We run badminton courts and coaching at several halls, and we need a portable machine that throws shuttles for drills. We'll own the machines and pay for repairs, so our caretaker must be able to change worn pieces with ordinary hand tools. Plan on 2,000 a year, as a mid-priced product. It works indoors, among feather dust. It takes our usual shuttles (cork 26 mm, skirt 65 mm, 88 mm long, 5.2 g), and a standard dozen should go in at one loading.

Coaches want 30 to 110 km/h, with a shot every second at the fastest and every five seconds at the slowest. From the middle of the court it must reach the full 6.1 m width at 6 m distance, and throw from 10° below level (some halls put it on a platform) to 30° above, changing aim between shots by itself. Shuttles should leave at least 650 mm above the floor at the highest setting, and it mustn't fall over when tipped 10°. Fingers must be kept off anything fast, and switching off has to stop it actively, not leave it coasting.

One person takes it from car to court with everything aboard: under 14 kg, and within 450 x 330 mm and 1,100 mm high. Whatever they carry it by gets jerked, so allow 250 N there. Someone will also lean on the front, so allow 100 N on the part that throws. It should run six hours of normal drills on a charge. Rate it at 35 W and keep to 25.6 V, because our chargers are for that.

**Design reasoning**

## What the court asks

Half the court's width at 6 m is atan(3.05/6) = 27° each way. I take ±32° of pan and −15° to +35° of tilt. At 110 km/h the shuttle leaves at 30.6 m/s. Six hours from a 25.6 V, 4 Ah pack (102 Wh) allows a mean draw of 17 W.

The structural cases are 250 N up on the handle, 100 N square to the throwing head, and a tipped machine on its stand.

## Choosing the layout

| Question | Chosen | Alternative | Why it loses |
|---|---|---|---|
| Throwing | Two 120 mm wheels on motor shafts | Two 80 mm wheels | 110 km/h needs 7,300 rpm; the motor gives 6,500 |
| Parting one shuttle from the stack | Jaws that pull the cork | Gravity gate | A shuttle weighs 0.05 N, too little to free a nested skirt reliably |
| Pan | Whole body turns on the stand | Turn only the head | The chute would have to follow the head, and cables would cross the joint |
| Tilt | Only the head tilts | Tilt the whole body | The 600 mm tube would swing with it |
| Stand | Tripod stowed on the machine | Fixed tall legs | They don't fit the travel size |

The price of the second and third choices is a timed feeder, and no pan while the machine stands on its road wheels.

## From tube to wheels

The tube is 72 mm outside and 68 mm inside, which leaves 1.5 mm round the skirt. Below it, a 54.8 mm opening holds the lowest skirt. Two geared cranks of 30 mm throw carry a gripper that stays level. Its sprung jaws hook behind the cork, draw the shuttle down, and are spread by ramps. The feed motor gives 0.85 N m at the cranks, so 0.85/0.030 = 28 N at mid-stroke.

The shuttle drops into a chute that falls at 46°, then at 34°. A finger driven by the same gripper rises through a slot and sweeps it on to the wheels. One crank turn takes 60/(260 × 24/76) = 0.73 s, which leaves 0.27 s for a late shuttle at the fastest rate.

The wheels stand 23 mm apart, so their soft treads yield 1.5 mm on each side of the cork. At 5,800 rpm the rim runs at π × 0.12 × 5,800/60 = 36 m/s, or 131 km/h. Guards cover the wheels except at the mouth. It is open in front and also above, where the lids stand 35 mm apart over the gap between the wheels. Over the axes the lids are closed, because a 20 mm hole there would let a finger in. Underneath, the carrier's flat reaches 59 mm ahead of the axes, under wheels of 60 mm radius; cut back to 29 mm, it would leave them open in front. The skirt brushes this longer floor on its way out, so its effect on the throw has to be tested. The mouth needs a guard that lets the shuttle out but keeps fingers off the wheels, from in front and from above; its form has to be worked out, and it adds to the travel size. The front under the tube is open as well, and a finger there can reach the jaws, which pull with 28 N and more near the ends of their stroke; this opening needs a guard too.

## Holding and moving the head

The tilt axis lies at the mouth of the chute, so the handover shifts by only about 11 mm over the whole tilt. At +35° the motors' centres lie 104 mm ahead of it. Putting the whole 2.3 kg head there gives at most 2.3 N m, against 5.4 N m from a self-locking worm motor through 120:20 teeth.

The leaning load adds 100 × 0.075 = 7.5 N m. The sum of 9.8 N m is within the drive's peak of 10.8 N m. All of it passes through the carrier's right ear, whose root is 28 × 4 mm: about 72 MPa in torsion, against a shear yield near 110 MPa. At 3 mm it would reach about 124 MPa, so the sheet is 4 mm. The tilt pinion has 20 teeth, and a 16 mm hub that clears the sector. With 24 teeth the peak would be only 10.8 × 20/24 = 9 N m, at a fifth more speed. The drive bears the push up to (10.8 − 2.3)/100 = 0.085 m from the axis. The wheels' guards already reach 0.142 m, where it asks for 14.2 + 2.3 = 16.5 N m and brings the ear to 72 × 16.5/9.8 = 121 MPa, above its yield. The mouth's guard will reach further still, so the drive and the ear must be made stronger to suit it.

## Turning on the tripod

A spindle in two 20 × 32 × 7 bearings, 40 mm apart, has a socket for the 40 mm column. Leaning is worst at full up-tilt on the guards' front edge, where the 100 N acts 234 mm from the middle of the bearings: 23.4 N m, or 23.4/0.040 = 585 N on each, against a static rating near 2,300 N. The stepper's 0.42 N m becomes 2.1 N m through 85:17 teeth, of which I count on 1.7. Bringing about 10 kg with a 130 mm radius of gyration to 90°/s in 0.3 s takes 0.9 N m.

The column has three heights, 50 mm apart. At the lowest its foot clears the floor by about 6 mm, so a fourth would hit it. Fully raised, the tilt axis is 749 mm up. At full up-tilt the leaning load then pushes forward with 57 N at 0.77 m: 44 N m, against about 30 that keep the machine standing. On the guards' front edge it is 47 N m against about 25. The legs must be longer; by how much has to be worked out together with the column's heights, because they also lift the machine. They add weight and travel height.

## Carrying it

Two 125 mm road wheels and a sliding handle take it to the court. Each handle leg carries 125 N. Its upper 4 mm pin sees 125/(2 × 12.6) = 5 MPa, and each 3 mm grip rivet 9 MPa. A tight spot is the rear of the bridge, where the 3 mm sheet has 101 mm of width left beside a screw hole. If the upper bracket takes everything, 250 N at 39 mm bends it to 250 × 39 × 6/(101 × 3²) = 64 MPa, and soft sheet may yield at 140 MPa. A 2 mm sheet would see about 143 MPa.

## Pieces at 2,000 a year

This volume pays for moulds but not for stamping dies.

| Pieces | Material | Process and what it asks |
|---|---|---|
| Shells, deck, rear cover, guards, chute, grip | ABS | Injection moulding; mostly 2.5 mm walls, draft |
| Base, side plates, bridge, bulkhead, gripper | Steel DC01 | Laser and bend; bend radius equals thickness |
| Carrier | Aluminium 5052-H32 | Laser and bend; round reliefs at the ears |
| Pan housing; spindle | Aluminium 6061-T6; steel 11SMnPb30 | Turned, for the bearing fits |
| Wheel cores; treads | Aluminium A380; TPU | Die-cast, then bore and rim turned true; tread moulded on |
| Jaws, finger, crank gears | Acetal | Injection moulding; runs dry on its pins |
| Pan gear, tilt sector, tripod hub, handle brackets | PA6-GF30 | Injection moulding |
| Shuttle tube; motor sleeves | PC; ABS | Sawn from extruded tube |
| Handle tubes and legs; column | Aluminium 6063-T6; steel S235 | Sawn; drilled where pins or screws pass; legs slotted for the braces |

Motors, battery, bearings, sensors, switch, feet and most fasteners are bought.

## Leads and stopping

The battery turns with the body, so no lead crosses the pan joint. The launch motors' leads run in slack loops to clips 35 and 40 mm from the tilt axis. The main switch cuts the logic and motor supplies apart and lays the motor supply on a 3.3 ohm resistor, which brakes the wheels.

## Building and repairing it

The pan unit, battery and side plates with their drives go on the base first, then chute and bridge. The head is built on the bench and hung on two shoulder screws. Covers, road wheels, handle and tripod follow.

A worn launch wheel comes off after three guard screws and one set screw. Its tread can't be changed alone, so the core goes with it. The battery strap has a screw on each side, so a new battery means taking off both road wheels and both shells, and in practice the handle too, whose tubes stand behind the shells' rear screws. That is the slowest common repair. The pan bearings must get sliding fits without glue; the play this adds has to be tested.

## Check against the brief

| Target | Verdict |
|---|---|
| Dozen shuttles, given sizes | Met; at one a second they last 12 s |
| Feather dust | To be tested: it can settle in the open hole through which the chute's sensor looks up, so the time between cleanings has to be found; the bearings' seals have yet to be specified |
| 30 to 110 km/h | To be tested; the rim reaches 131 km/h, slip unknown |
| Shot every 1 to 5 s | To be tested; a turn takes 0.73 s |
| Court width at 6 m | Met on the tripod: ±32° against 27° |
| −10° to +30° | Met: −15° to +35° |
| Aim changes between shots | To be tested: both axes are driven, but crossing the full 54° takes about 0.9 s with starting and stopping, and 40° of tilt takes at least 0.8 s with the 20-tooth pinion |
| Throw from 650 mm | Met: 737 mm at full down-tilt |
| Stable when tipped 10° | To be tested; about 14° estimated on the raised tripod, whose edge lies 186 mm from the column |
| Under 14 kg | To be weighed: 12.8 kg by estimate, which leaves 1.2 kg for the longer legs, the two new guards and the stronger tilt drive and ear |
| 450 × 330 × 1,100 mm | Open: about 389 × 291 × 993 mm now, but the mouth's guard and the longer legs have yet to fit within the limits |
| Six hours, 35 W, 25.6 V | 25.6 V met by eight cells of 3.2 V; the hours to be tested: an estimated 15 W mean gives 6.8 h, a constant 35 W only 2.9 h |
| 250 N on the handle | To be tested: 64 MPa on paper at the rear of the bridge, against 140 |
| 100 N on the head | Missed on paper: the raised machine tips. The tilt drive has 10.8 N m against 9.8 for a push level with the wheels' axes, but one on the guards' front edge asks for 16.5 and overloads the ear too |
| Fingers kept off, active stop | Missed at the mouth, where a finger can reach the wheels from in front and from above, and under the tube, where it can reach the jaws; braking time to be tested |
| Hand tools | Met for launch wheels and battery; missed for the pan bearings, which are pressed on and the lower one glued in, and for the snap buttons, shut in by the grip's rivets, which must become screws |
| Mid-priced | Not costed; pieces, moulds and assembly must be priced at 2,000 a year before release |

The drawn-out grip stands only 756 mm above the floor, which is low for a tall person. Either the handle must draw out further or the buyer must say that this height will do; that is still open. A feeder jam at the motor's full torque would bend the gripper, so the motor's current limit of 1.4 A has to come down. How far has to be found by trial, because the feeder must still free a stuck shuttle.

Not yet in the model that follows:

- holding up release: the mouth's guard, a stronger tilt drive and ear, longer legs, pan bearing fits and seals, the feed motor's current limit, a guard for the opening under the tube, screws in the grip

design.py (build123d, millimetres) builds the pieces and their assembly, and ends with product, the parts list, where each made piece names the folder of its shop programs. Its other words: bodies: what moves as one, the first standing still; joins: how the copies of a body hold; joints: a tree, each at 0 in the pose drawn; stops: copies that meet at the end of a range; loops: pins that close a linkage; couples: gears, screws, belts and cables; followers: pushed along until they touch; springs: their two ends; cables: drawn only; order: each copy with the way it comes from, and how far; show: about six seconds of the product at work; along: threaded on before the wire is fixed; bends: pressed aside as the other moves; yearly: how many are made in a year; spec: the ratings, loads, sizes and flows of such a product; drives: what moves each axis; tools: tool points with their payload. Part 1 of 4:

FILE: design.py
"""Portable badminton shuttle launcher in travel trim. +x is the shot, the origin lies on the floor under the tube."""
import functools
from math import acos, atan2, cos, degrees, hypot, pi, radians, sin, sqrt, tan

from build123d import *


# ---------------------------------------------------------------- sizes
WALL, DRAFT = 2.5, 1  # of the mouldings
COVE = WALL / 2  # the radius of their inside corners
SHUT_OFF = 3  # the lean of an open edge along which the mould's halves shut on each other
SHEET, PLATE, CARRIER_T = 2, 3, 4  # frame steel; base and bridge; carrier. Each is bent at a radius of its thickness
M3_CLEAR, M4_CLEAR, M5_CLEAR = 3.4, 4.5, 5.5
PILOT, BOSS_D, PILOT_DEEP = 2.3, 6.5, 8.5  # for 2.9 mm tapping screws
CLINCH = {3: (4.2, 6.3, 1.5), 4: (5.4, 7.9, 2), 5: (6.4, 8.7, 2)}  # self-clinching nuts: hole, body, height
MODULE, BACKLASH = 1, 0.1
SIDES = (-1, 1)  # right, left

# Shuttle (BWF sizes) and magazine
CORK_D, CORK_L, SKIRT_D, QUILL_D, SHUTTLE_L, FEATHERS, FEATHER_T = 26, 25, 65, 22, 88, 16, 0.7
NEST, STACK, CORK_Z = 31, 12, 319
WAITING_AT, WAITING_LEAN = (32, 182.3), 33.6  # the middle of the cork of the shuttle in the chute, and its lean
TUBE_D, TUBE_WALL, TUBE_L = 72, 2, 600

# Side shells: height, half widths at the corner and at SHELL_X, reach of the nose. The nose draws in at its foot, clear of the launch motors at the lower stop
SHELL_X = (-100, -60, -25, 10, 35)
SHELL_ROWS = [(38, 112.5, (117.5, 118, 114, 103.5, 85), 47), (197, 106, (110.5, 111, 108.5, 98.5, 80), 51), (338, 91, (94.5, 95.5, 94, 86, 70), 47)]
SHELL_BACK, SHELL_CORNER, SHELL_LOW, SHELL_TOP, SHELL_EDGE = -155, 17, 50, 330, 61
SHELL_FRONT = [(-27, 320), (-18, 262), (-12, 200), (-5, 158), (4, 131), (18, 107), (34, 92), (64, 80)]
SHELL_FRONT_Y, SHELL_LIP = 105, (0.2, 0.18)  # the y of that edge; how it grows in x and z toward the middle
SHELL_NOTCH = (-34, -85, 312)  # where the lip is cut back at the top
RECESS = [(-175, 304), (-79, 287, 22), (-77, 208, 22), (-160, 122), (-175, 122)]
RECESS_AT, RECESS_LEAN, RECESS_BEVEL = (-77, -103.5, 210), 5, 55
ARCH_R, ARCH_Y = 67, 98.5
SHELL_SCREW, SHELL_SEAT_Y, SHELL_TAB_Y = (-36, 69), 114, 108
BACK_SCREW_Y, BACK_SCREW_Z, BACK_PAD = 68, (130, 300), (-156, -152)

# Deck
DECK_PLAN = [(0, 0, 53), (-45, 0, 68), (-121, 42, 41), (-121, -42, 41), (-45, 0, 68)]
DECK_LOW, DECK_TOP, DECK_LEAN, DECK_BEVEL = 331.5, 392, 4.5, 5
SWEEP_X, SWEEP_R = -62, 125
BAY = [(-30, 320), (80, 320), (80, 378), (-27, 360, 10)]
HOOD = [(-92, 330), (-42, 330), (-44, 341)]
SEAT_TOP, POCKET_TOP, POCKET_FLOOR, POCKET_R = 421, 415, 393, 25.5
TOWER_R, TOWER_D, TUBE_Z = 33, 14, DECK_TOP + 0.5

# Rear cover and power panel
COVER_X, COVER_Y, COVER_FLAT, COVER_LOW, COVER_KINK = -166, 75, 41, 86, 120
PANEL_Z, PANEL_W, PANEL_H, PANEL_DEEP, PANEL_SCREW = 171, 56, 84, 12, 49
LAMP_AT, SWITCH_AT, SOCKET_AT, FUSE_AT = (0, 26), (0, 3), (12, -24), (-12, -24)
SWITCH_CUT, SWITCH_POLE, PANEL_HOLE = (28.5, 22), 5.5, 12.2

# Trolley
AXLE_X, AXLE_D, AXLE_L, AXLE_THREAD = -146, 10, 252, (12, 16)
ROAD_D, ROAD_W, ROAD_Y, ROAD_HUB_D, ROAD_KEY, ROAD_SPOKES, ROAD_GROOVES, ROAD_BEADS = 125, 26, 114, 80, 7, 5, 20, 40
FOOT_AT, FOOT_D, FOOT_H, FOOT_STUD = (22, 82), (29, 38), 20, 44
HANDLE_X, HANDLE_Y, HANDLE_TRAVEL = -187, 68, 300
OUTER_TUBE, INNER_TUBE, HANDLE_WALL = (16, 28, 4), (10, 20, 2.5), 1.2  # deep, wide, corner
BRACKET_LOW, BRACKET_HIGH, BRACKET_H, BRACKET_BLOCK, BRACKET_WALL = 85, 366, 38, (27, 41), 4
BRACKET_FOOT_X, BRACKET_SCREW = -161.5, (32, 10)
SLIDER_H, SLIDER_PINS, SLIDER_PIN, SLIDER_SLOT_PLAY, INNER_L = 40, (12, 26), (4, 24), 0.4, 365
GRIP_LOW, GRIP_H, GRIP_T, GRIP_LEG, GRIP_BAR, GRIP_R, GRIP_RIVET = 704, 52, 16, 27, 23, 26, 10
BUTTON_D, BUTTON_L, BUTTON_PRELOAD, BUTTON_PLAY = 6, 4.8, 0.3, 0.5
BUTTON_LEAD = (3.5, 27)  # height and angle of the ramp that presses the rising button in

# Tripod
TRIPOD_X, LEG_R, LEG_ANGLES = -115, 47, (0, 120, 240)
COLUMN_D, COLUMN_L, COLUMN_WALL, LEG_D, LEG_L, LEG_WALL = 40, 498, 2, 40, 394, 1.5
CAP_D, CAP_BORE, CAP_H, CAP_FLOOR = 43, 39.2, 48, 4
HUB_LOW, HUB_H, HUB_R, HUB_LOBE, HUB_VALLEY, HUB_ROUND, HUB_BLEND, HUB_WALL, HUB_RECESS = 770, 71, 72, 49, 40, 28, 4, 3.5, (51, 1.5)
LEG_PIVOT, LEG_PIN_D, LEG_PIN_L, LEG_SWING = 782, 6, 50, 60
HUB_PIN_Z, HUB_PIN, HUB_SLEEVE_Z, LEG_SLOT_W, LEG_KEYHOLE = 62.5, (6, 10), 38, 6, 9.5
COLLAR_D, COLLAR_BORE, COLLAR_SPIGOT, COLLAR_LOW = 48.3, COLUMN_D + 0.3, 47.5, 724
COLLAR_H = HUB_LOW + HUB_H - HUB_WALL - COLLAR_LOW
KNOB_Z, KNOB_WAY, KNOB_D, KNOB_H, KNOB_HUB, KNOB_STUD = 762, 60, 32, 21, (12, 10), (6, 20)
HEIGHT_SEATS, HEIGHT_PITCH, SOCKET_SEAT_WAY, PLUG_H = 3, 50, 120, 5
BRACE_LOW, BRACE_HIGH, BRACE_W, BRACE_SPACER, BRACE_BUSH = 571, 745, 15, 4, 2.5
RIVET_HEAD, RIVET_SHOULDER, RIVET_TAIL, RIVET_SET = (9, 1.8), (5, 6.2), 3.5, (6, 1.2)

# Frame
BASE_Z, BASE_BACK, BASE_FRONT, APRON_H = 52, 52, 48, 38
BASE_TOP = BASE_Z + PLATE
FRAME_Y = 54  # inner faces of the side plates
FRAME_OUT = FRAME_Y + SHEET
FRAME_TOP, FRAME_STEP, FRAME_FOOT, FRAME_FOOT_X = 353, (-79, 276), 73, (-80, -2)
FOOT_SCREW_X, FOOT_SCREW_Y, FRAME_TABS, TAB_PLAY = (-70, -12), 66, [(-151, -141), (1, 10)], 0.2
BRIDGE_TOP, BRIDGE_X, BRIDGE_SCREW_X, BRIDGE_SCREW_Z = 360, (-146, -84), (-138, -95), 340
BULKHEAD_X, BULKHEAD_Z, BULKHEAD_SCREW = -44, (220, 272), (-32, (228, 262))
BATTERY_AT, BATTERY, STRAP_W, STRAP_T, STRAP_SCREW_Y, CUSHION = (-110, 0), (54, 146, 58), 20, 1, 83, 2
BATTERY_SOCKET, BATTERY_SOCKET_DEEP = (-16, 38), 6
BOARD_AT, BOARD, BOARD_HOLES, BOARD_LIFT = (-144, 198), (100, 100, 1.6), [(5, 5), (95, 5), (5, 70), (95, 70)], 8
BATTERY_Z = BASE_TOP + CUSHION
CLIP_AT, CLIP_WAY, CLIP_H = {-1: (-3, 168), 1: (-7, 164)}, {-1: 105, 1: 125}, 10  # near the tilt axis, so that the wheel leads stay slack at every tilt
GROMMET_AT, GROMMET_D = {-1: (-135, 186), 1: (-136, 146)}, 16
PLUGS = {"supply": (18, 7), "lamp": (6, 18), "stepper": (6, 31), "feed": (6, 44), "feed index": (6, 56), "shuttle": (6, 82),
         "tilt": (36, 6), "left wheel": (57, 6), "right wheel": (77, 6), "pan home": (94, 20), "tilt home": (94, 34)}
SENSOR_PITCH, SENSOR_EYE, SENSOR_TAB, SENSOR_SPACER, FLAG = 11, 6, 4, 4, (25, 8, 0.2)
PAN_EYE, TILT_EYE, CHUTE_EYE = (-10, 114), (-4, 140), (22, -15)  # the last: down the chute's floor, and y

# Pan
PAN_X, PAN_RANGE = -10, 32
SOCKET_D, SOCKET_Z, SOCKET_DEEP, SOCKET_SCREW_Z = 50, (9, 49), 35, 21
BEARING, BEARING_Z, BEARING_SHOULDER = (20, 32, 7), (53, 93), 23.4  # 6804
HOUSING_D, HOUSING_BORE, HOUSING_SEAT, HOUSING_FLANGE, HOUSING_PCD = 40, 28, BEARING[1] + 0.02, (69, 3), 58  # the seats are H7
JOURNAL, JOURNAL_RELIEF, JOURNAL_END = BEARING[0] + 0.01, 19.6, BEARING[0] - 0.04  # k5 under the bearings only
PAN_TEETH, PAN_PINION, PAN_GEAR_Z, GEAR_W, PAN_PIN_Z, SPINDLE_TOP = 85, 17, 102, 7, 112, 117
STEPPER_X = PAN_X - MODULE * (PAN_TEETH + PAN_PINION) / 2
STEPPER_Z, STEPPER, STEPPER_HOLES, SADDLE_Y, SADDLE_SCREW = 97, (42, 38), 31, 24, (12, 34)  # NEMA 17
PAN_STOP_R, PAN_GEAR_HUB, PAN_GEAR_BORE, PAN_HUB_D, STEPPER_SHAFT = 26, 28, 20.2, 13, 5
VANE_R, VANE_H, VANE_SPAN, DIAPHRAGM = 39.5, 10, 37, 1.5

# Head, in its own frame: origin on the tilt axis, x along the shot
TILT_AT, TILT, TILT_RANGE = (30, 180), 10, (-15, 35)
WHEEL_X, WHEEL_D, WHEEL_GAP, WHEEL_W, WHEEL_Z, TREAD = 75, 120, 23, 30, 8, 6
WHEEL_Y = (WHEEL_D + WHEEL_GAP) / 2
CARRIER_Z, CARRIER_FRONT, CARRIER_BACK, CARRIER_LIP, EAR_Y = -22, 142, -20, 20, 52.8  # the front closes the wheels from below
EAR_FRONT, EAR_TAIL, EAR_RELIEF = 8, 20, 5  # the relief is a wide round, because the right ear carries the head's whole moment
GUARD_R, GUARD_H, GUARD_LID_R, GUARD_OPEN, GUARD_BOSS_R, GUARD_BOSSES = 67, 52, 54, (16, 152), 69, (-10, -90, -145)
MOTOR_D, MOTOR_L, MOTOR_SHAFT, MOTOR_HOLES, MOTOR_BOSS, SLEEVE_D, SLEEVE_L = 45, 97, (5, 30), 29, 17.5, 48, 94
SLEEVE_BORE, SLEEVE_SLOT = MOTOR_D + 0.2, (6, -12)
WHEEL_HUB_D, WHEEL_SCREW_Z, WHEEL_WEB, WHEEL_RIM, WHEEL_STOCK = 16, -20, 2.5, (2.5, 24), 0.5
TREAD_WRAP, TREAD_KEYS, TREAD_KEY_D = 3.5, 24, 2.5
TONGUE_X, TONGUE_LOW, TONGUE_R, TONGUE_W, TONGUE_T, TONGUE_WINDOW = (0, 62), (28, -19), 70, 20, 1, (12, 57, 8)
TONGUE_ROOT, TONGUE_BAR, TONGUE_SCREW, FINGER_SLOT = (20, 50), (1, 3.5), (4.5, 30), (15, -1)  # the root's length and width
TILT_STOP_R, TILT_STOP_HEAD, TILT_OVERRUN = 26, 7, 1
SECTOR_TEETH, SECTOR_SPAN, SECTOR_WAY, SECTOR_Y, SECTOR_ROOT, SECTOR_SCREWS = 120, 10, 190, 47.5, 11, [(19, 0), (33, 0)]
PINION_TEETH, TILT_TEETH, PINION_HUB, PINION_HUB_D, PINION_W, PINION_SCREW = 24, 20, 6.5, 16, 8, 3.3  # feed, tilt; the hub clears the tilt sector
WORM_BOX, WORM_END, WORM_HOLES, WORM_SHAFT = (58, 40, 33), 18, [(x, y) for x in (-35, 13) for y in (-15, 15)], (8, 15)

# Feeder
CRANK_TEETH, CRANK_X, CRANK_R, CRANK_Y, FEED_Z, FEED_MESH = 76, -86, 30, 46.5, 196.5, 54
CRANK_SHOULDER, CRANK_BORE, FEED_INDEX = 12, 8.1, 168  # the cranks wait at this angle, the finger under the chute, until the sensor has seen the shuttle arrive
GRIPPER_Z, GRIPPER_Y, GRIPPER_BAR, SHIM = 311.5, 34.2, 16, 0.5
JAW_AT, JAW_T, JAW_HUB, JAW_TAIL, JAW_HEEL, JAW_SPRING, JAW_PAD, JAW_OPEN = (-45, 22), 4, 5.8, (-30, 22, 5), 10, (16, -3), (52, 6), 24
JAW_Z, SPRING_D, SPRING_WIRE, SPRING_FREE = GRIPPER_Z + SHIM + 3, 9, 1, 31
SPRING_L = 2 * (JAW_AT[1] + JAW_SPRING[1]) - 0.8  # between the jaws' edges; the hooks reach on into the holes, 42 apart
PAD_L, PAD_H, PAD_GAP, PAD_LIP = 22, 6, 24.5, (1.25, 1.5)
RAMP_X, RAMP_Y, RAMP_H, RAMP_Z, RAMP_SCREWS = (-147, -129, -79), 38, 70, JAW_Z, [(-138, -10), (-138, 10)]
FINGER_POST_AT, FINGER_AT, FINGER_ARM, LINK_L = (-23, 182), (-112, 178), 48, 47  # four bars: the gripper's post, the link's fixed pivot, and the two lengths
PADDLE_TIP, PADDLE_WAY, PADDLE_L, PADDLE_W, FINGER_T, FINGER_EYE = (-36, 30), -12, 32, 10, 3, 5
FINGER_POST, FINGER_STANDOFF, FINGER_HUB, FINGER_PIN, LINK_HUB, LINK_T = 25, 40, 10, 5, 16, 4
CHUTE_AT, CHUTE_R, CHUTE_END = (-7.5, 243.5), 34, 26  # the bend from its back wall into its floor; the end of the floor
CHUTE_SLOPES, CHUTE_RUN, CHUTE_KNEE = (46, 34), 33, 100  # the floor is steepest where the cork lands, and still slopes where it ends
CHUTE_FRONT, CHUTE_Y, CHUTE_ROUND, CHUTE_TOP, CHUTE_SLOT, CHUTE_SCREW = 33, 38.5, 32, 259, (12.5, 251), (22, 226)
BAR_AT, BAR_X, BAR_W, BAR_T = (28, 254), 39, 9, 1.5


# ---------------------------------------------------------------- helpers
def polar(r, angle, u=0, v=0):
    return u + r * cos(radians(angle)), v + r * sin(radians(angle))


def slope(height, angle=DRAFT):
    return height * tan(radians(angle))


def at_x(x):
    """Sketch plane (y, z) that looks to +x."""
    return Plane.YZ.offset(x)


def at_y(y):
    """Sketch plane (x, z) that looks to -y."""
    return Plane.XZ.offset(-y)


def at_z(z):
    return Plane.XY.offset(z)


def outline(corners):
    """A flat shape through corners (u, v), or (u, v, radius) where they are rounded."""
    with BuildSketch() as shape:
        Polygon(*[c[:2] for c in corners], align=None)
        for u, v, r in (c for c in corners if len(c) == 3):
            fillet(shape.vertices().sort_by_distance((u, v, 0))[0], r)
    return shape.sketch


def patch(u0, u1, v0, v1, r=0):
    return outline([(u, v, r) if r else (u, v) for u, v in ((u0, v0), (u1, v0), (u1, v1), (u0, v1))])


def belt(circles, less=0):
    """The shape inside a belt laid anticlockwise round circles (u, v, radius); a negative radius makes a hollow. less moves it inward."""
    rings, spans = [(Vector(u, v), r - less) for u, v, r in circles], []
    for (a, ra), (b, rb) in zip(rings, rings[1:] + rings[:1]):
        out = Vector(*polar(1, degrees(atan2((b - a).Y, (b - a).X) - acos((ra - rb) / (b - a).length))))
        spans.append((a + out * ra, b + out * rb))
    with BuildSketch() as shape:
        with BuildLine():
            for (start, end), (onward, _) in zip(spans, spans[1:] + spans[:1]):
                Line(start, end)
                if (onward - end).length > 1e-6:
                    TangentArc(end, onward, tangent=end - start)
        make_face()
    return shape.sketch


def between(low, high):
    """The solid with straight sides between two placed shapes."""
    return Solid.make_loft([low.face().outer_wire(), high.face().outer_wire()], ruled=True)


def drafted(circles, z0, z1, less=0, angle=DRAFT):
    """A belt shape at z0 that narrows toward z1."""
    return between(at_z(z0) * belt(circles, less), at_z(z1) * belt(circles, less + slope(abs(z1 - z0), angle)))


def corners(u0, u1, v0, v1, r):
    """The circles whose belt is a rounded rectangle."""
    return [(u0 + r, v0 + r, r), (u1 - r, v0 + r, r), (u1 - r, v1 - r, r), (u0 + r, v1 - r, r)]


def centred(u, v, r, at=(0, 0)):
    return corners(at[0] - u / 2, at[0] + u / 2, at[1] - v / 2, at[1] + v / 2, r)


def blunt(solid, way, r=COVE):
    """A solid with the rim of its end toward way rounded: the room that leaves a moulding round inside corners."""
    return solid.fillet(r, solid.faces().sort_by(Axis((0, 0, 0), way))[-1].edges())


def creases(shape):
    """The edges at which two faces of a shape meet at more than 50 degrees."""
    normals = {}
    for face in shape.faces():
        for edge in face.edges():
            normals.setdefault(edge, []).append(face.normal_at(edge @ 0.5))
    return ShapeList(edge for edge, ways in normals.items() if ways[0].get_angle(ways[-1]) > 50)


def roots(shape, z, *radii):
    """The level arcs of a shape at height z that have one of these radii."""
    return [e for e in shape.edges().filter_by(GeomType.CIRCLE) if abs(e.arc_center.Z - z) < 0.01 and any(abs(e.radius - r) < 0.2 for r in radii)]


def peg(at, way, length, d, draft=0):
    """A round boss or hole from a point along a direction, narrowing by its draft."""
    plane = Plane(at, z_dir=way)
    return Solid.make_cone(d / 2, d / 2 - slope(length, draft), length, plane) if draft else Solid.make_cylinder(d / 2, length, plane)


def pilot(at, way, depth):
    """The cored hole for a tapping screw."""
    return peg(at, way, depth, PILOT + 0.1, 0.6)


def facing(at, way, x=None):
    """The place at a point, with z along a direction."""
    return Plane(at, x_dir=x, z_dir=way).location


def block(x, y, z):
    """A box from three ranges."""
    return Solid.make_box(*(max(r) - min(r) for r in (x, y, z)), Plane((min(x), min(y), min(z))))


def lathe(points):
    """The solid of a profile (radius, z) turned about z."""
    return Solid.revolve((Plane.XZ * outline(points)).face(), 360, Axis.Z)


def bend(start, end, one, other, t):
    """A right-angle bend of sheet t about the line start to end; one and other point from that line to its two walls."""
    start, one, other = Vector(start), Vector(one), Vector(other)
    mid = (one + other).normalized()
    arcs = [Edge.make_three_point_arc(*(start + way * r for way in (one, mid, other))) for r in (t, 2 * t)]
    ends = [Edge.make_line(start + way * t, start + way * 2 * t) for way in (one, other)]
    return Solid.extrude(Face(Wire([arcs[0], ends[1], arcs[1], ends[0]])), Vector(end) - start)


def gear(teeth, span=None, less=0):
    """Involute teeth, 20 degrees, with one on +x; span: a sector with so many teeth to each side of that one; less moves the outline inward."""
    pitch = MODULE * teeth / 2
    base, root, tip = pitch * cos(radians(20)), pitch - 1.25 * MODULE - less, pitch + MODULE - less
    roll = lambda r: tan(acos(base / r)) - acos(base / r)
    half = lambda r: degrees((pi * MODULE - 2 * BACKLASH - 4.4 * less) / 4 / pitch + roll(pitch) - roll(max(r, base)))
    radii, step = (max(root, base), pitch, tip), 360 / teeth
    turns = [k * step for k in (range(-span, span + 1) if span else range(teeth))]
    with BuildSketch() as shape:
        with BuildLine():
            edges = []
            for turn in turns:
                for side in SIDES:
                    edges.append(Edge.make_three_point_arc(*(polar(r, turn + side * half(r)) for r in radii)))
                    if base > root:
                        edges.append(Edge.make_line(polar(root, turn + side * half(base)), polar(base, turn + side * half(base))))
                edges.append(Edge.make_line(polar(tip, turn - half(tip)), polar(tip, turn + half(tip))))
                if not span or turn < turns[-1]:
                    edges.append(Edge.make_line(polar(root, turn + half(root)), polar(root, turn + step - half(root))))
            if span:
                edges += [Edge.make_line((3 * less, 0), polar(root, side * (turns[-1] + half(root)))) for side in SIDES]
            add(edges)
        make_face()
    return shape.sketch


X, Y, Z = Vector(1, 0, 0), Vector(0, 1, 0), Vector(0, 0, 1)
LEG_AT = [polar(LEG_R, a, TRIPOD_X) for a in LEG_ANGLES]
TOWER_AT = [polar(TOWER_R, a + 60, TRIPOD_X) for a in LEG_ANGLES]
FEED_REACH = MODULE * (CRANK_TEETH + PINION_TEETH) / 2
FEED_AT = (CRANK_X - polar(FEED_REACH, FEED_MESH)[0], FEED_Z)
CRANK_Z = [FEED_Z + side * polar(FEED_REACH, FEED_MESH)[1] for side in (1, -1)]
PIN_X = CRANK_X + CRANK_R
TILT_PINION_AT = polar(MODULE * (SECTOR_TEETH + TILT_TEETH) / 2, SECTOR_WAY + TILT, *TILT_AT)
TILT_MOTOR_HOLES = [(TILT_PINION_AT[0] + x, TILT_PINION_AT[1] + y) for x, y in WORM_HOLES]
FEED_MOTOR_HOLES = [(FEED_AT[0] + y, FEED_AT[1] - x) for x, y in WORM_HOLES]
HOUSING_HOLES = [polar(HOUSING_PCD / 2, 45 + 90 * k) for k in range(4)]
SADDLE_HOLES = [(i * SADDLE_SCREW[0], side * SADDLE_SCREW[1]) for i in SIDES for side in SIDES]
STEPPER_AT = [(i * STEPPER_HOLES / 2, k * STEPPER_HOLES / 2) for i in SIDES for k in SIDES]
GUARD_SCREWS = [polar(GUARD_BOSS_R, a) for a in GUARD_BOSSES]
TONGUE_SCREWS = [(TONGUE_SCREW[0], side * TONGUE_SCREW[1]) for side in SIDES]
BRACE_L = hypot(LEG_R, BRACE_HIGH - BRACE_LOW)
BRACE_ALONG, BRACE_ACROSS = tuple(Vector(-LEG_R, BRACE_HIGH - LEG_PIVOT).rotate(Axis.Z, 90 - LEG_SWING))[:2]  # the brace's upper pivot, from the spread leg
BRACE_OPEN = LEG_PIVOT - BRACE_ALONG - sqrt(BRACE_L ** 2 - BRACE_ACROSS ** 2)  # where its rivet has then slid to
INDEX_EYE = polar(CRANK_R, -FEED_INDEX, CRANK_X, CRANK_Z[1])
TILT_STOP = polar(TILT_STOP_R, SECTOR_WAY)
PLATE_SCREWS = [(x, side * FOOT_SCREW_Y) for side in SIDES for x in FOOT_SCREW_X]
BASE_SCREWS = [(STEPPER_X + x, y) for x, y in SADDLE_HOLES] + [(BATTERY_AT[0], side * STRAP_SCREW_Y) for side in SIDES]
SENSORS = {-1: [(PAN_EYE, 180), (TILT_EYE, 90)], 1: [(INDEX_EYE, 270)]}  # on each side plate: the eye, and the way to its screw
CLINCH_NUTS = [  # piece, thread, where the nut stands and which way
    *[("Base", 4, (x, y, BASE_Z), -Z) for x, y in BASE_SCREWS], *[("Base", 5, (PAN_X + x, y, BASE_Z), -Z) for x, y in HOUSING_HOLES],
    *[("Bridge", 4, (x, y, BRIDGE_TOP - PLATE), -Z) for x, y in TOWER_AT],
    *[nut for side, plate in zip(SIDES, ("Right plate", "Left plate")) for nut in (
        ("Base", 4, (SHELL_SCREW[0], side * (SHELL_TAB_Y - PLATE), SHELL_SCREW[1]), -Y * side),
        ("Base", 5, (BRACKET_FOOT_X + PLATE, side * BRACKET_SCREW[0], BRACKET_LOW - BRACKET_SCREW[1]), X),
        ("Bridge", 5, (BRACKET_FOOT_X + PLATE, side * BRACKET_SCREW[0], BRACKET_HIGH + BRACKET_SCREW[1]), X),
        *[("Bulkhead", 4, (BULKHEAD_SCREW[0], side * (FRAME_Y - SHEET), z), -Y * side) for z in BULKHEAD_SCREW[1]],
        *[(plate, 4, (x, side * FRAME_Y, BRIDGE_SCREW_Z), -Y * side) for x in BRIDGE_SCREW_X],
        *[(plate, 4, (BACK_PAD[1] + SHEET, side * BACK_SCREW_Y, z), X) for z in BACK_SCREW_Z],
        *[(plate, 4, (x, side * FOOT_SCREW_Y, BASE_TOP + SHEET), Z) for x in FOOT_SCREW_X],
        *[(plate, 3, (x, -FRAME_OUT, z), -Y) if eye == PAN_EYE else (plate, 3, (x, side * FRAME_Y, z), -Y * side) for eye, way in SENSORS[side] for x, z in [polar(SENSOR_PITCH, way, *eye)]])]]
TRIPOD_LOW = POCKET_FLOOR + CAP_FLOOR
COLUMN_TRAVEL = COLLAR_LOW - POCKET_FLOOR - CAP_H
SLIDER_LOW = BRACKET_HIGH + BRACKET_H - BRACKET_WALL - SLIDER_H
INNER_LOW = SLIDER_LOW + 2
OUTER_LOW = BRACKET_LOW - BRACKET_H + BRACKET_WALL
OUTER_L = SLIDER_LOW + SLIDER_H - OUTER_LOW
BUTTON_Z = BRACKET_HIGH + BRACKET_H + BUTTON_D / 2 + BUTTON_PLAY  # drawn out, the whole button stands over the bracket's top
LINK_REACH = Vector(FINGER_AT) - Vector(FINGER_POST_AT)
FINGER_WAY = degrees(atan2(LINK_REACH.Y, LINK_REACH.X) + acos((FINGER_ARM ** 2 + LINK_REACH.length ** 2 - LINK_L ** 2) / (2 * FINGER_ARM * LINK_REACH.length)))
KNEE_AT = polar(FINGER_ARM, FINGER_WAY, *FINGER_POST_AT)
POST_Y, STANDOFF_Y, LINK_Y = GRIPPER_Y - SHEET - FINGER_POST, FINGER_STANDOFF - FRAME_Y, -(FINGER_EYE + LINK_T) / 2 - 0.2


def skirt_radius(height):
    return (QUILL_D + (SKIRT_D - QUILL_D) * (height - CORK_L) / (SHUTTLE_L - CORK_L)) / 2


# ---------------------------------------------------------------- covers
def shell_plan(row, wall):
    """A level section of the right shell: back flange, corner, and the flank round to the nose."""
    z, corner, widths, nose = row
    centre, r = (SHELL_BACK + SHELL_CORNER, SHELL_CORNER - corner), SHELL_CORNER - wall
    flank = [Vector(*polar(SHELL_CORNER, 263, *centre)), *(Vector(x, -y) for x, y in zip(SHELL_X, widths)), Vector(nose, -52)]
    curve = Edge.make_spline(flank, [Vector(*polar(1, -7)), Vector(*polar(1, 70))])
    flank = [p + Z.cross(curve.tangent_at(p)) * wall for p in flank]
    back = Vector(*polar(r, 181, *centre))
    inner = Vector(back.X - slope(-40 - back.Y), -40)
    edges = [Edge.make_line(inner, back), Edge.make_three_point_arc(back, polar(r, 222, *centre), flank[0]),
             Edge.make_spline(flank, [Vector(*polar(1, -7)), Vector(*polar(1, 70))], parameters=[0, 38, 78, 113, 150, 181, 219], scale=False),
             Edge.make_line(flank[-1], (flank[-1].X + 2, -40)), Edge.make_line((flank[-1].X + 2, -40), inner)]
    return at_z(z) * Wire(edges)


def shell_side(y, wall):
    """The right shell's side view at y: top edge, front corner and the lip that sweeps down to the nose."""
    grow, top = SHELL_FRONT_Y + y, SHELL_TOP - wall + slope(SHELL_FRONT_Y + y)
    low = SHELL_LOW - slope(SHELL_FRONT_Y + y, SHUT_OFF) - 3 * wall
    front = [Vector(x + SHELL_LIP[0] * grow, z + SHELL_LIP[1] * grow * k / (len(SHELL_FRONT) - 1)) for k, (x, z) in enumerate(SHELL_FRONT)]
    curve = Edge.make_spline(front)
    front = [p - Z.cross(curve.tangent_at(p)) * wall for p in front]
    curve = Edge.make_spline(front, parameters=[0, 59, 121, 164, 192, 220, 242, 274])
    way = curve.tangent_at(0)
    r = (top - front[0].Y) / (1 - way.X)
    crest = Vector(front[0].X + way.Y * r, top)
    path = [front[-1], (front[-1].X, low), (-180, low), (-180, top), crest]
    return at_y(y) * Wire([Edge.make_tangent_arc(crest, X, front[0]), curve, *(Edge.make_line(a, b) for a, b in zip(path, path[1:]))])


@functools.cache
def shell_body(wall=0):
    """The right shell as a solid; with a wall, the room inside it."""
    floor = Plane(RECESS_AT, x_dir=X, z_dir=(0, *polar(1, 180 - RECESS_LEAN)))
    panel = offset(outline([(c[0] - RECESS_AT[0], c[1] - RECESS_AT[2], *c[2:]) for c in RECESS]), slope(wall, 45 - RECESS_BEVEL / 2), kind=Kind.INTERSECTION, mode=Mode.PRIVATE)
    with BuildPart() as body:
        add(Solid.make_loft([shell_plan(row, wall) for row in SHELL_ROWS]))
        add(Solid.make_loft([shell_side(y, wall) for y in (-125, -45 + wall)], ruled=True), mode=Mode.INTERSECT)
        add(between(floor.offset(-wall) * panel, floor.offset(14) * offset(panel, slope(14 + wall, RECESS_BEVEL), kind=Kind.INTERSECTION, mode=Mode.PRIVATE)), mode=Mode.SUBTRACT)
        add(peg((AXLE_X, wall - ARCH_Y, ROAD_D / 2), -Y, 30, 2 * (ARCH_R + wall), -5), mode=Mode.SUBTRACT)
        if wall == WALL:
            fillet([e for e in creases(body) if e.center().Y < -SHELL_EDGE and e.center().Z > SHELL_LOW + 5], COVE)
        elif not wall:
            fillet([e for e in body.edges().filter_by(GeomType.CIRCLE) if abs(e.radius - ARCH_R) < 0.01], COVE)
    return body.part.solid()


@functools.cache
def shell_opening():
    """What lies inward of the right shell's free edge."""
    with BuildPart() as opening:
        edge = [(-220, -SHELL_EDGE), (-48, -SHELL_EDGE, 12), (-36, -79, 6), (0, -80, 25), (32, -57, 25), (110, -57), (110, 0), (-220, 0)]
        extrude(outline(edge), 380)
        step = Plane(SHELL_NOTCH, x_dir=(*polar(1, 90 + 2 * SHUT_OFF), 0), z_dir=(*polar(1, 2 * SHUT_OFF), 0))
        extrude(step * outline([(-2, 28), (0, 0, 30), (8, -18), (15, -18), (15, 28)]), 40, dir=X)
    return opening.part


def shell_lugs():
    """The screw boss on the flank and the two pads on the back flange."""
    boss = peg((SHELL_SCREW[0], -SHELL_SEAT_Y, SHELL_SCREW[1]), Y, SHELL_SEAT_Y - SHELL_TAB_Y, 10, DRAFT)
    (outer, inner), middle = BACK_PAD, sum(BACK_PAD) / 2
    rib = outline([(middle, -SHELL_EDGE), (middle, -125), (inner + slope(125 - COVER_Y, 0.6), -125), (inner - slope(COVER_Y - SHELL_EDGE, 0.6), -SHELL_EDGE)])
    ribs = [Solid.extrude((at_z(z - 6) * rib).face(), Z * 12) & shell_body(WALL / 2) for z in BACK_SCREW_Z]
    return [boss, *ribs, *(block((outer, middle), (-COVER_Y, -SHELL_EDGE), (z - 6, z + 6)) for z in BACK_SCREW_Z)]


def shell_holes():
    """The spot face, the screw's hole and the axle's hole."""
    x, z = SHELL_SCREW
    return [peg((x, -SHELL_SEAT_Y, z), -Y, 5, 8.4, -5), peg((x, -120, z), Y, 120 - SHELL_TAB_Y, M4_CLEAR), peg((AXLE_X, -ARCH_Y, ROAD_D / 2), Y, WALL, AXLE_D + 0.6)]


def shell_slots():
    """Open slots in the back flange, for the rear cover's screws."""
    return [Solid.extrude((at_x(-160) * belt([(-BACK_SCREW_Y, z, 2.3), (-55, z, 2.8)])).face(), X * 12) for z in BACK_SCREW_Z]


@functools.cache
def make_right_shell():
    with BuildPart() as shell:
        add(shell_body())
        add(shell_body(WALL), mode=Mode.SUBTRACT)
        add(shell_opening(), mode=Mode.SUBTRACT)
        add(shell_lugs())
        add(shell_holes() + shell_slots(), mode=Mode.SUBTRACT)
    return shell.part


def make_left_shell():
    with BuildPart() as shell:
        add(make_right_shell())
        mirror(about=Plane.XZ, mode=Mode.REPLACE)
    return shell.part


def pocket_plan():
    return [(x, y, POCKET_R) for x, y in LEG_AT]


@functools.cache
def deck_body(wall=0):
    """The deck without its seat and rim; with a wall, the room under it."""
    low, top = DECK_LOW - 2 * bool(wall), DECK_TOP - wall
    with BuildPart() as body:
        add(drafted(DECK_PLAN, low, DECK_TOP + 5, wall - slope(DECK_LOW - low, DECK_LEAN), DECK_LEAN))
        with BuildSketch(Plane.XZ):
            with Locations((SWEEP_X, DECK_TOP - SWEEP_R)):
                Circle(SWEEP_R - wall)
            add(patch(SWEEP_X, 80, DECK_TOP - SWEEP_R, top))
        extrude(amount=100, both=True, mode=Mode.INTERSECT)
        crown = body.faces().filter_by(lambda f: f.normal_at().Z > 0.5)
        rim = [e for e in crown.edges() if abs(e.center().Y) > 1 or abs(e.center().X - SWEEP_X) > 1]
        if wall == WALL:
            fillet(rim, DECK_BEVEL + 1)
        else:
            chamfer(rim, DECK_BEVEL - 0.6 * wall)
        pocket = drafted(pocket_plan(), low, POCKET_FLOOR - wall if wall else POCKET_TOP, wall - slope(POCKET_TOP - low))
        add(blunt(pocket, Z) if wall else pocket)
        if not wall:
            fillet(body.edges(Select.NEW).filter_by_position(Axis.Z, DECK_LOW + 15, DECK_TOP + 1), COVE)
            add(between(at_z(low) * patch(HOOD[0][0], HOOD[1][0], -75, 75), at_z(HOOD[2][1]) * patch(HOOD[2][0] - 1, HOOD[2][0], -69, 69)))
    return body.part


def deck_bay():
    return Solid.extrude((at_y(100) * outline(BAY)).face(), Y * -200)


def deck_tower(at, less=0):
    return peg((*at, POCKET_FLOOR), -Z, POCKET_FLOOR - BRIDGE_TOP - less, TOWER_D - 2 * less, DRAFT)


def deck_ports(out=0):
    """The holes in the back wall through which the upper handle bracket reaches the bridge."""
    return [peg((-170 - out, side * BRACKET_SCREW[0], BRACKET_HIGH + BRACKET_SCREW[1]), X, 15 + out, 17 + 2 * slope(out), DRAFT) for side in SIDES]


def make_deck():
    seat = TUBE_D / 2 + 0.3
    with BuildPart() as deck:
        add(deck_body())
        add(deck_body(WALL), mode=Mode.SUBTRACT)
        add(deck_bay(), mode=Mode.SUBTRACT)
        add(peg((0, 0, DECK_TOP), Z, SEAT_TOP - DECK_TOP, 2 * (seat + 2.8), DRAFT))
        add(peg((0, 0, DECK_TOP), Z, SEAT_TOP, 2 * seat, -0.6), mode=Mode.SUBTRACT)
        add(peg((0, 0, DECK_TOP), -Z, 2 * WALL, 2 * skirt_radius(DECK_TOP - CORK_Z)), mode=Mode.SUBTRACT)  # the lip that holds the stack
        add(blunt(drafted(pocket_plan(), POCKET_TOP, POCKET_FLOOR, WALL - 0.3), -Z), mode=Mode.SUBTRACT)
        add(peg((TRIPOD_X, 0, POCKET_FLOOR), Z, POCKET_TOP - POCKET_FLOOR, CAP_D + 5, 0.6))  # socket for the column's foot, too deep for it to tip out
        add(peg((TRIPOD_X, 0, POCKET_FLOOR), Z, POCKET_TOP - POCKET_FLOOR, CAP_D + 0.3, -0.6), mode=Mode.SUBTRACT)
        add([deck_tower(at) for at in TOWER_AT])
        fillet(roots(deck, DECK_TOP, seat, seat + 2.8) + roots(deck, POCKET_FLOOR, CAP_D / 2 + 2.5, CAP_D / 2) + roots(deck, POCKET_FLOOR - WALL, TOWER_D / 2), COVE)
        add(lathe([(seat - 5, DECK_TOP), (seat - 0.9, DECK_TOP), (seat - 1.6, TUBE_Z), (seat - 4, TUBE_Z)]))  # the tube stands on this land, clear of the seat's round corner
        add([deck_tower(at, WALL) for at in TOWER_AT], mode=Mode.SUBTRACT)
        add([peg((*at, BRIDGE_TOP), Z, WALL, M4_CLEAR) for at in TOWER_AT] + deck_ports(), mode=Mode.SUBTRACT)
    return deck.part


def cover_body(wall=0):
    """The rear cover's raised middle; with a wall, its hollow."""
    foot, top, low = BACK_PAD[0] + bool(wall), SHELL_TOP + 0.5 - wall, COVER_LOW + wall
    reach = foot - COVER_X - wall
    with BuildPart() as body:
        half = COVER_FLAT - 0.3 * wall
        add(between(at_x(COVER_X + wall) * patch(-half, half, low, top - slope(reach)), at_x(foot) * patch(-half - 1.8 * reach, half + 1.8 * reach, low - slope(reach), top)))
        add(between(at_x(COVER_X + wall) * patch(-half, half, low, COVER_KINK - 0.2 * wall), at_x(COVER_X + wall - 5) * patch(3 - half, half - 3, low + 0.2, COVER_KINK - 14 - 0.2 * wall)))
        if wall == WALL:
            fillet([e for e in body.edges() if e.center().X < foot - 1 and (e.center().Z < low + 1 or e.center().Z > top - 1)], COVE)
    return body.part


def make_rear_cover():
    inside, boss = COVER_X + WALL, PANEL_DEEP - 2 - WALL
    with BuildPart() as cover:
        add(cover_body())
        extrude(at_x(BACK_PAD[0]) * patch(-COVER_Y, COVER_Y, COVER_LOW + 1, SHELL_TOP - 0.5, 3), -WALL)
        add(cover_body(WALL), mode=Mode.SUBTRACT)
        extrude(at_x(COVER_X) * belt(centred(PANEL_W + 0.4, PANEL_H + 0.4, 3.2, (0, PANEL_Z))), WALL, mode=Mode.SUBTRACT)
        add([peg((BACK_PAD[0], side * BACK_SCREW_Y, z), -X, WALL, M4_CLEAR) for side in SIDES for z in BACK_SCREW_Z], mode=Mode.SUBTRACT)
        for side in SIDES:  # bosses for the panel
            add(peg((inside, 0, PANEL_Z + side * PANEL_SCREW), X, boss, BOSS_D, DRAFT))
            add(pilot((inside + boss, 0, PANEL_Z + side * PANEL_SCREW), -X, PILOT_DEEP), mode=Mode.SUBTRACT)
    return cover.part


def make_power_panel():
    """Its face lies on z = 0 and looks to +z; y is up."""
    with BuildPart() as panel:
        add(drafted(centred(PANEL_W, PANEL_H, 3), -PANEL_DEEP, 1))
        add(drafted(centred(PANEL_W, PANEL_H, 3), 1, 0, 2.6, 20), mode=Mode.SUBTRACT)
        extrude(at_z(-PANEL_DEEP) * belt([(0, side * PANEL_SCREW, 5) for side in SIDES]), 2)
        add(blunt(drafted(centred(PANEL_W, PANEL_H, 3.5), -PANEL_DEEP, -2, 2), Z, 1), mode=Mode.SUBTRACT)
        with BuildSketch(at_z(-10)):
            with Locations(LAMP_AT, SOCKET_AT, FUSE_AT):
                Circle(PANEL_HOLE / 2)
            with Locations(SWITCH_AT):
                Rectangle(*SWITCH_CUT)
            with Locations(*[(0, side * PANEL_SCREW) for side in SIDES]):
                Circle(M3_CLEAR / 2)
        extrude(amount=10, mode=Mode.SUBTRACT)
    return panel.part


def make_tube():
    with BuildPart() as tube:
        with BuildSketch():
            Circle(TUBE_D / 2)
            Circle(TUBE_D / 2 - TUBE_WALL, mode=Mode.SUBTRACT)
        extrude(amount=TUBE_L)
    return tube.part


def guard_cup(wall=0):
    r, h = GUARD_R - wall, GUARD_H - wall
    return lathe([(0, 0), (r, 0), (r - slope(h), h, max(3 - wall, 0.5)), (0, h)])


def guard_mouth():
    """The opening toward the other wheel: all the rim, and the lid beyond its smaller radius. It widens toward the carrier."""
    first, last = GUARD_OPEN
    with BuildPart() as mouth:
        plan = outline([(0, 0), polar(90, first), polar(130, 60), polar(130, 110), polar(90, last)])
        add(between(at_z(GUARD_H) * plan, offset(plan, slope(GUARD_H, SHUT_OFF), kind=Kind.INTERSECTION, mode=Mode.PRIVATE)))
        add(peg((0, 0, -1), Z, GUARD_H + 2, 2 * GUARD_LID_R), mode=Mode.SUBTRACT)
    return mouth.part


def make_right_guard():
    with BuildPart() as guard:
        add(guard_cup())
        for x, y in GUARD_SCREWS:
            add(Pos(x, y) * lathe([(0, 0), (4.4, 0), (4.1, 12, 1.5), (0, 12)]))
        flank = guard.faces().filter_by(GeomType.CONE).sort_by(SortBy.AREA)[-1]
        fillet(flank.edges().filter_by_position(Axis.Z, 1, 13), 2.5)
        add(guard_cup(WALL), mode=Mode.SUBTRACT)
        add(guard_mouth(), mode=Mode.SUBTRACT)
        add([pilot((x, y, 0), Z, PILOT_DEEP) for x, y in GUARD_SCREWS], mode=Mode.SUBTRACT)
    return guard.part


def make_left_guard():
    with BuildPart() as guard:
        add(make_right_guard())
        mirror(about=Plane.XZ, mode=Mode.REPLACE)
    return guard.part


def make_motor_sleeve():
    with BuildPart() as sleeve:
        add(peg((0, 0, 0), -Z, SLEEVE_L, SLEEVE_D))
        add(peg((0, 0, 0), -Z, SLEEVE_L, SLEEVE_BORE), mode=Mode.SUBTRACT)
        extrude(at_x(0) * belt([(0, z, SLEEVE_SLOT[0] / 2) for z in (SLEEVE_SLOT[1], 1)]), -SLEEVE_D, mode=Mode.SUBTRACT)  # open to the rim, so that it slides over the motor's lead
    return sleeve.part


# ---------------------------------------------------------------- trolley
def make_road_hub():
    """Its middle plane is z = 0, the outer side +z."""
    rim, half, web, bore, back = ROAD_HUB_D / 2, ROAD_W / 2 - 1, WALL / 2, AXLE_D / 2 + 0.12, ARCH_Y + 0.3 - ROAD_Y
    with BuildPart() as hub:
        add(lathe([(bore, 7.5), (bore + 0.25, back), (7.8, back), (8.2, 6.5), (19.5, 6.5), (19.8, -web), (rim - 2.8, -web), (rim - 2.6, -half), (rim - 0.2, -half), (rim, -web),
                   (rim + ROAD_KEY, -web), (rim + ROAD_KEY, web), (rim, web), (rim - 0.2, half), (rim - 2.6, half), (rim - 2.8, web), (22.3, web), (22, 9, 1), (8, 9), (7.8, half - 0.3), (bore + 0.05, half - 0.3)]))
        for k in range(ROAD_SPOKES):
            add(Rot(0, 0, 90 + k * 360 / ROAD_SPOKES) * Solid.extrude((at_x(21) * outline([(-1, -9), (1, -9), (1.25, 0), (1, 8.5), (-1, 8.5), (-1.25, 0)])).face(), X * (rim - 22)))
    return hub.part


def make_tyre():
    rim, r, half = ROAD_HUB_D / 2, ROAD_D / 2, ROAD_W / 2
    with BuildPart() as tyre:
        add(lathe([(rim - 0.2, 1 - half), (rim + 3, -half), (r, -half, 12), (r, half, 12), (rim + 3, half), (rim - 0.2, half - 1), (rim, WALL / 2), (rim + ROAD_KEY, WALL / 2), (rim + ROAD_KEY, -WALL / 2), (rim, -WALL / 2)]))
        for side in SIDES:
            with BuildSketch(at_z(side * (half - 1.6))):
                with PolarLocations(rim + 13, ROAD_GROOVES):
                    Rectangle(12, 1.4)
            extrude(amount=side * 2, mode=Mode.SUBTRACT)
            with BuildSketch(at_z(side * (half - 1.5))):
                with PolarLocations(rim + 3, ROAD_BEADS, 180 / ROAD_BEADS):
                    Circle(1.5)
            extrude(amount=side * 2, taper=10)
    return tyre.part


def make_axle():
    r, end = AXLE_D / 2, AXLE_L / 2
    with BuildPart() as axle:
        add(lathe([(0, -end), (r - 0.5, -end), (r, 0.5 - end), (r, end - 0.5), (r - 0.5, end), (0, end)]))
        for side in SIDES:
            add([peg((0, 0, side * end), -Z * side, AXLE_THREAD[0], 5), peg((0, 0, side * end), -Z * side, AXLE_THREAD[1], 4.2)], mode=Mode.SUBTRACT)
    return axle.part


def handle_tube(section, length):
    deep, wide, r = section
    with BuildPart() as tube:
        with BuildSketch():
            RectangleRounded(deep, wide, r)
            RectangleRounded(deep - 2 * HANDLE_WALL, wide - 2 * HANDLE_WALL, r - HANDLE_WALL, mode=Mode.SUBTRACT)
        extrude(amount=length)
    return tube.part


def make_outer_tube():
    return handle_tube(OUTER_TUBE, OUTER_L)


INNER_HOLES = [  # where it enters, way, size, depth
    *[((0, -INNER_TUBE[1] / 2, SLIDER_LOW + z - INNER_LOW), Y, SLIDER_PIN[0], INNER_TUBE[1]) for z in SLIDER_PINS],
    ((-INNER_TUBE[0] / 2, 0, BUTTON_Z - INNER_LOW), X, BUTTON_D + 0.2, HANDLE_WALL), ((-INNER_TUBE[0] / 2, 0, GRIP_LOW + GRIP_RIVET - INNER_LOW), X, 3.2, INNER_TUBE[0])]


def make_inner_tube():
    with BuildPart() as tube:
        add(handle_tube(INNER_TUBE, INNER_L))
        add([peg(at, way, depth, d) for at, way, d, depth in INNER_HOLES], mode=Mode.SUBTRACT)
    return tube.part


def slider_holes(out=0):
    """A slot for the lower pin, which takes up the scatter of their distance, and a round hole for the upper one."""
    (lower, upper), y, length = SLIDER_PINS, -OUTER_TUBE[1] / 2 - out, OUTER_TUBE[1] + out
    slot = at_y(y) * belt([(0, lower + side * SLIDER_SLOT_PLAY, SLIDER_PIN[0] / 2) for side in SIDES])
    return [Solid.extrude(slot.face(), Y * length), peg((0, y, upper), Y, length, SLIDER_PIN[0])]


def make_slider():
    """The shoe on the inner tube's lower end. Its upper pin carries the lifted machine, the lower one keeps it square"""
    with BuildPart() as slider:
        add(drafted(centred(*OUTER_TUBE), SLIDER_H, 0, HANDLE_WALL + 0.1, 0.5))
        add(drafted(centred(*INNER_TUBE), SLIDER_H, 2, -0.4, 0.5), mode=Mode.SUBTRACT)
        add(slider_holes(), mode=Mode.SUBTRACT)
    return slider.part


BRACKET_PARTING = BRACKET_BLOCK[0] / 2

BRACKET_FOOT = BRACKET_FOOT_X - HANDLE_X


def bracket_web(wall=0):
    """The scooped web between the two blocks; with a wall, its hollow, open to the front."""
    r, scoop = 4 + wall / 5, 75
    reach, low, high = HANDLE_Y - BRACKET_BLOCK[1] / 2 + 2 - r, 0.5 + r, BRACKET_H - 0.5 - r
    web = lambda less: at_x(0) * belt([(-reach, low, r), (reach, low, r), (reach, high, r), (0, BRACKET_H - 13 + scoop, -scoop), (-reach, high, r)], less + wall)
    back, front = -6 + wall, BRACKET_FOOT - 5.5 + bool(wall)
    with BuildPart() as body:
        if wall:
            add(blunt(between(Pos(back, 0, 0) * web(0.5), Pos(front, 0, 0) * web(0)), -X))
        else:
            add(between(Pos(back, 0, 0) * web(0.4), Pos(BRACKET_PARTING, 0, 0) * web(0)))
            add(between(Pos(BRACKET_PARTING, 0, 0) * web(0), Pos(front, 0, 0) * web(0.15)))
    return body.part


def bracket_socket(side, out=0):
    """What the side core forms: the ribbed socket for the outer tube and the guide for the inner one. out: how far it runs on beyond the bracket."""
    deep, wide = BRACKET_BLOCK
    at, top = (0, side * HANDLE_Y), BRACKET_H - BRACKET_WALL
    with BuildPart() as socket:
        add(drafted(centred(deep - 6, wide - 6.5, 2, at), -out - 0.5, top, -slope(out)))
        for x, y in [(i * (OUTER_TUBE[0] / 2 + 2.55), k * 6) for i in SIDES for k in SIDES] + [(0, k * (OUTER_TUBE[1] / 2 + 2.55)) for k in SIDES]:
            add(drafted(centred(*((5, 2) if x else (2, 5)), 0.6, (x, at[1] + y)), top, 2, 0, 0.5), mode=Mode.SUBTRACT)
        fillet([e for e in creases(socket).filter_by(GeomType.LINE) if abs((e % 0).Z) > 0.9], COVE / 2)  # the ribs' roots
        extrude(at_z(top) * belt(centred(*INNER_TUBE, at), -0.2), BRACKET_WALL)
        guide, lane = -INNER_TUBE[0] / 2 - 0.2, BUTTON_D + 1  # the button's ramp
        extrude(at_y(at[1] + lane / 2) * outline([(guide - slope(*BUTTON_LEAD), top), (0, top), (0, top + BUTTON_LEAD[0]), (guide, top + BUTTON_LEAD[0])]), lane)
    return socket.part


def bracket_well(side, less=0):
    """The tube that leads a screw to the frame; less gives its bore."""
    y, z = BRACKET_SCREW
    return peg((-5.9 - less, side * y, z), X, BRACKET_FOOT + 5.9, 15.5 - 2 * less, 0.6)


def make_handle_bracket():
    """The tubes come in from -z. The lower bracket is the same piece upside down."""
    deep, wide = BRACKET_BLOCK
    with BuildPart() as bracket:
        for side in SIDES:
            face = corners(side * HANDLE_Y - wide / 2, side * HANDLE_Y + wide / 2, 0, BRACKET_H, 2)
            add(between(at_x(deep / 2) * belt(face), at_x(-deep / 2) * belt(face, 0.3)))
        fillet(bracket.edges().group_by(Axis.X)[0], 1.5)
        add(bracket_web())
        add(bracket_web(WALL), mode=Mode.SUBTRACT)
        for side in SIDES:
            add(bracket_well(side))
            add([bracket_well(side, WALL), bracket_socket(side), peg((BRACKET_FOOT, side * BRACKET_SCREW[0], BRACKET_SCREW[1]), -X, WALL, M5_CLEAR)], mode=Mode.SUBTRACT)
    return bracket.part


def grip_arch(more=0):
    reach, top = HANDLE_Y - GRIP_LEG / 2 - 0.9 + more, GRIP_H - GRIP_BAR + more
    foot = reach + slope(top + 5, SHUT_OFF)
    return Solid.extrude((at_x(-50) * outline([(-foot, -5), (foot, -5), (reach, top, 12), (-reach, top, 12)])).face(), X * 100)


def grip_holes(out=0):
    return [peg((-9 - out, side * HANDLE_Y, GRIP_RIVET), X, 18 + out, 3.2) for side in SIDES]


def grip_crown(wall=0):
    reach, r = HANDLE_Y + GRIP_LEG / 2 - wall, GRIP_R - wall
    return Solid.extrude((at_x(-20) * outline([(-reach - 0.3, -5), (reach + 0.3, -5), (reach - 0.7, GRIP_H - wall, r), (0.7 - reach, GRIP_H - wall, r)])).face(), X * 40)


def grip_room(less=0):
    """Two sockets for the tubes, and the channel under the bar."""
    with BuildPart() as room:
        for plan in (*(centred(*INNER_TUBE, (0, side * HANDLE_Y)) for side in SIDES), centred(INNER_TUBE[0], 2 * HANDLE_Y - INNER_TUBE[1] - 9, 2)):
            add(drafted(plan, -1, GRIP_H, less - 0.3, 0.6))
        add(grip_crown(WALL + less), mode=Mode.INTERSECT)
        if not less:
            fillet(creases(room).filter_by_position(Axis.Z, 0, GRIP_H), COVE)
    return room.part


def make_grip():
    with BuildPart() as grip:
        add(grip_crown())
        half = GRIP_T / 2 + slope(GRIP_RIVET, 0.6)
        extrude(at_y(100) * outline([(-half, 0), (half, 0), (half - slope(60, 0.6), 60), (slope(60, 0.6) - half, 60)]), 200, mode=Mode.INTERSECT)
        fillet([e for e in grip.edges() if e.center().Z > 1 and abs(e.center().X) > 1], 3.5)
        add([grip_arch(), grip_room()], mode=Mode.SUBTRACT)
        add(grip_holes(), mode=Mode.SUBTRACT)
    return grip.part


# ---------------------------------------------------------------- tripod
def hub_body(wall=0):
    """The three-lobed hub; with a wall, its hollow."""
    lobe, plan = HUB_LOBE / 2, []
    for a in LEG_ANGLES:
        plan += [(*polar(side * (lobe - 8), a + 90, *polar(HUB_R + 5, a)), 8) for side in SIDES]
        plan.append((*polar((lobe + HUB_VALLEY) / sin(radians(60)), a + 60), -HUB_VALLEY))
    r, h = HUB_R - wall, HUB_H - wall
    with BuildPart() as body:
        add(drafted(plan, 0, HUB_H + 1, wall, 0.7))
        add(lathe([(0, 0), (r, 0), (r - slope(h), h, HUB_ROUND - wall), (0, h)]), mode=Mode.INTERSECT)
        flanks = body.faces().filter_by(lambda f: abs(f.normal_at().Z) < 0.0150 and f.normal_at().Z > 0.005)
        fillet([e for e in flanks.edges() if e.center().Z > 1 and sum(e in f.edges() for f in flanks) == 1], max(HUB_BLEND - wall, HUB_WALL / 2))
    return body.part


def hub_notch(angle, more=0):
    """The arch in a lobe's end, against which the spread leg stops."""
    pivot, (out, down), half = LEG_PIVOT - HUB_LOW, polar(50, LEG_SWING - 90), (LEG_D + more) / 2
    below = Solid.extrude((at_y(half) * outline([(LEG_R, pivot), (LEG_R, pivot + down), (LEG_R + out, pivot + down)])).face(), Y * -2 * half)
    return Rot(0, 0, angle) * (peg((LEG_R, 0, pivot), (out, 0, down), 50, 2 * half) + below)


def hub_pin_hole():
    return peg((2 - COLUMN_D / 2, 0, HUB_PIN_Z), -X, 90, HUB_PIN[0] + 0.1)


def hub_blank():
    bore, seat, roof = COLUMN_D / 2 + 0.2, COLLAR_SPIGOT / 2 + 0.05, HUB_H - HUB_WALL
    with BuildPart() as hub:
        add(hub_body())
        add(hub_body(HUB_WALL), mode=Mode.SUBTRACT)
        add(peg((0, 0, HUB_SLEEVE_Z), Z, HUB_H - 1 - HUB_SLEEVE_Z, COLLAR_SPIGOT + 5.6, -0.6))  # sleeve for the collar
        fillet(roots(hub, roof, COLLAR_SPIGOT / 2 + 3.1), 1.5)
        extrude(at_x(-32) * outline([(-6, HUB_PIN_Z - 6.3, 5.8), (6, HUB_PIN_Z - 6.3, 5.8), (6.2, HUB_H - 2), (-6.2, HUB_H - 2)]), 10)  # boss for the collar's pin
        add(lathe([(0, HUB_SLEEVE_Z), (seat + 0.3, HUB_SLEEVE_Z), (seat, roof, 0.5), (bore, roof), (bore + 0.05, HUB_H), (0, HUB_H)]), mode=Mode.SUBTRACT)
        add(peg((0, 0, HUB_H), -Z, HUB_RECESS[1], HUB_RECESS[0], 5), mode=Mode.SUBTRACT)  # the sunk ring round the column
        add([hub_pin_hole(), *(hub_notch(a) for a in LEG_ANGLES)], mode=Mode.SUBTRACT)
    return hub.part


def make_tripod_hub():
    with BuildPart() as hub:
        add(hub_blank())
        add([Rot(0, 0, a) * peg((LEG_R, -26, LEG_PIVOT - HUB_LOW), Y, 52, LEG_PIN_D) for a in LEG_ANGLES], mode=Mode.SUBTRACT)
    return hub.part


def round_tube(d, wall, length):
    return lathe([(d / 2 - wall, 0), (d / 2, 0), (d / 2, length), (d / 2 - wall, length)])


# The chamfered tips of the knob's screw and of the socket's screw clamp in these seats, so the column can neither sink nor turn
COLUMN_SEATS = [  # height, way, size
    *[(KNOB_Z - TRIPOD_LOW - COLUMN_TRAVEL + k * HEIGHT_PITCH, KNOB_WAY, 5.5) for k in range(HEIGHT_SEATS)],
    (COLUMN_L + PLUG_H - SOCKET_Z[0] - SOCKET_DEEP + SOCKET_SCREW_Z, SOCKET_SEAT_WAY, 4.5)]


def make_column():
    with BuildPart() as column:
        add(round_tube(COLUMN_D, COLUMN_WALL, COLUMN_L))
        add([peg((0, 0, z), (*polar(1, way), 0), COLUMN_D, d) for z, way, d in COLUMN_SEATS], mode=Mode.SUBTRACT)
    return column.part


LEG_HOLE, LEG_SLOT = (LEG_PIVOT - TRIPOD_LOW, LEG_PIN_D + 0.2), (BRACE_LOW - TRIPOD_LOW - RIVET_HEAD[0], BRACE_OPEN - TRIPOD_LOW - 0.3)
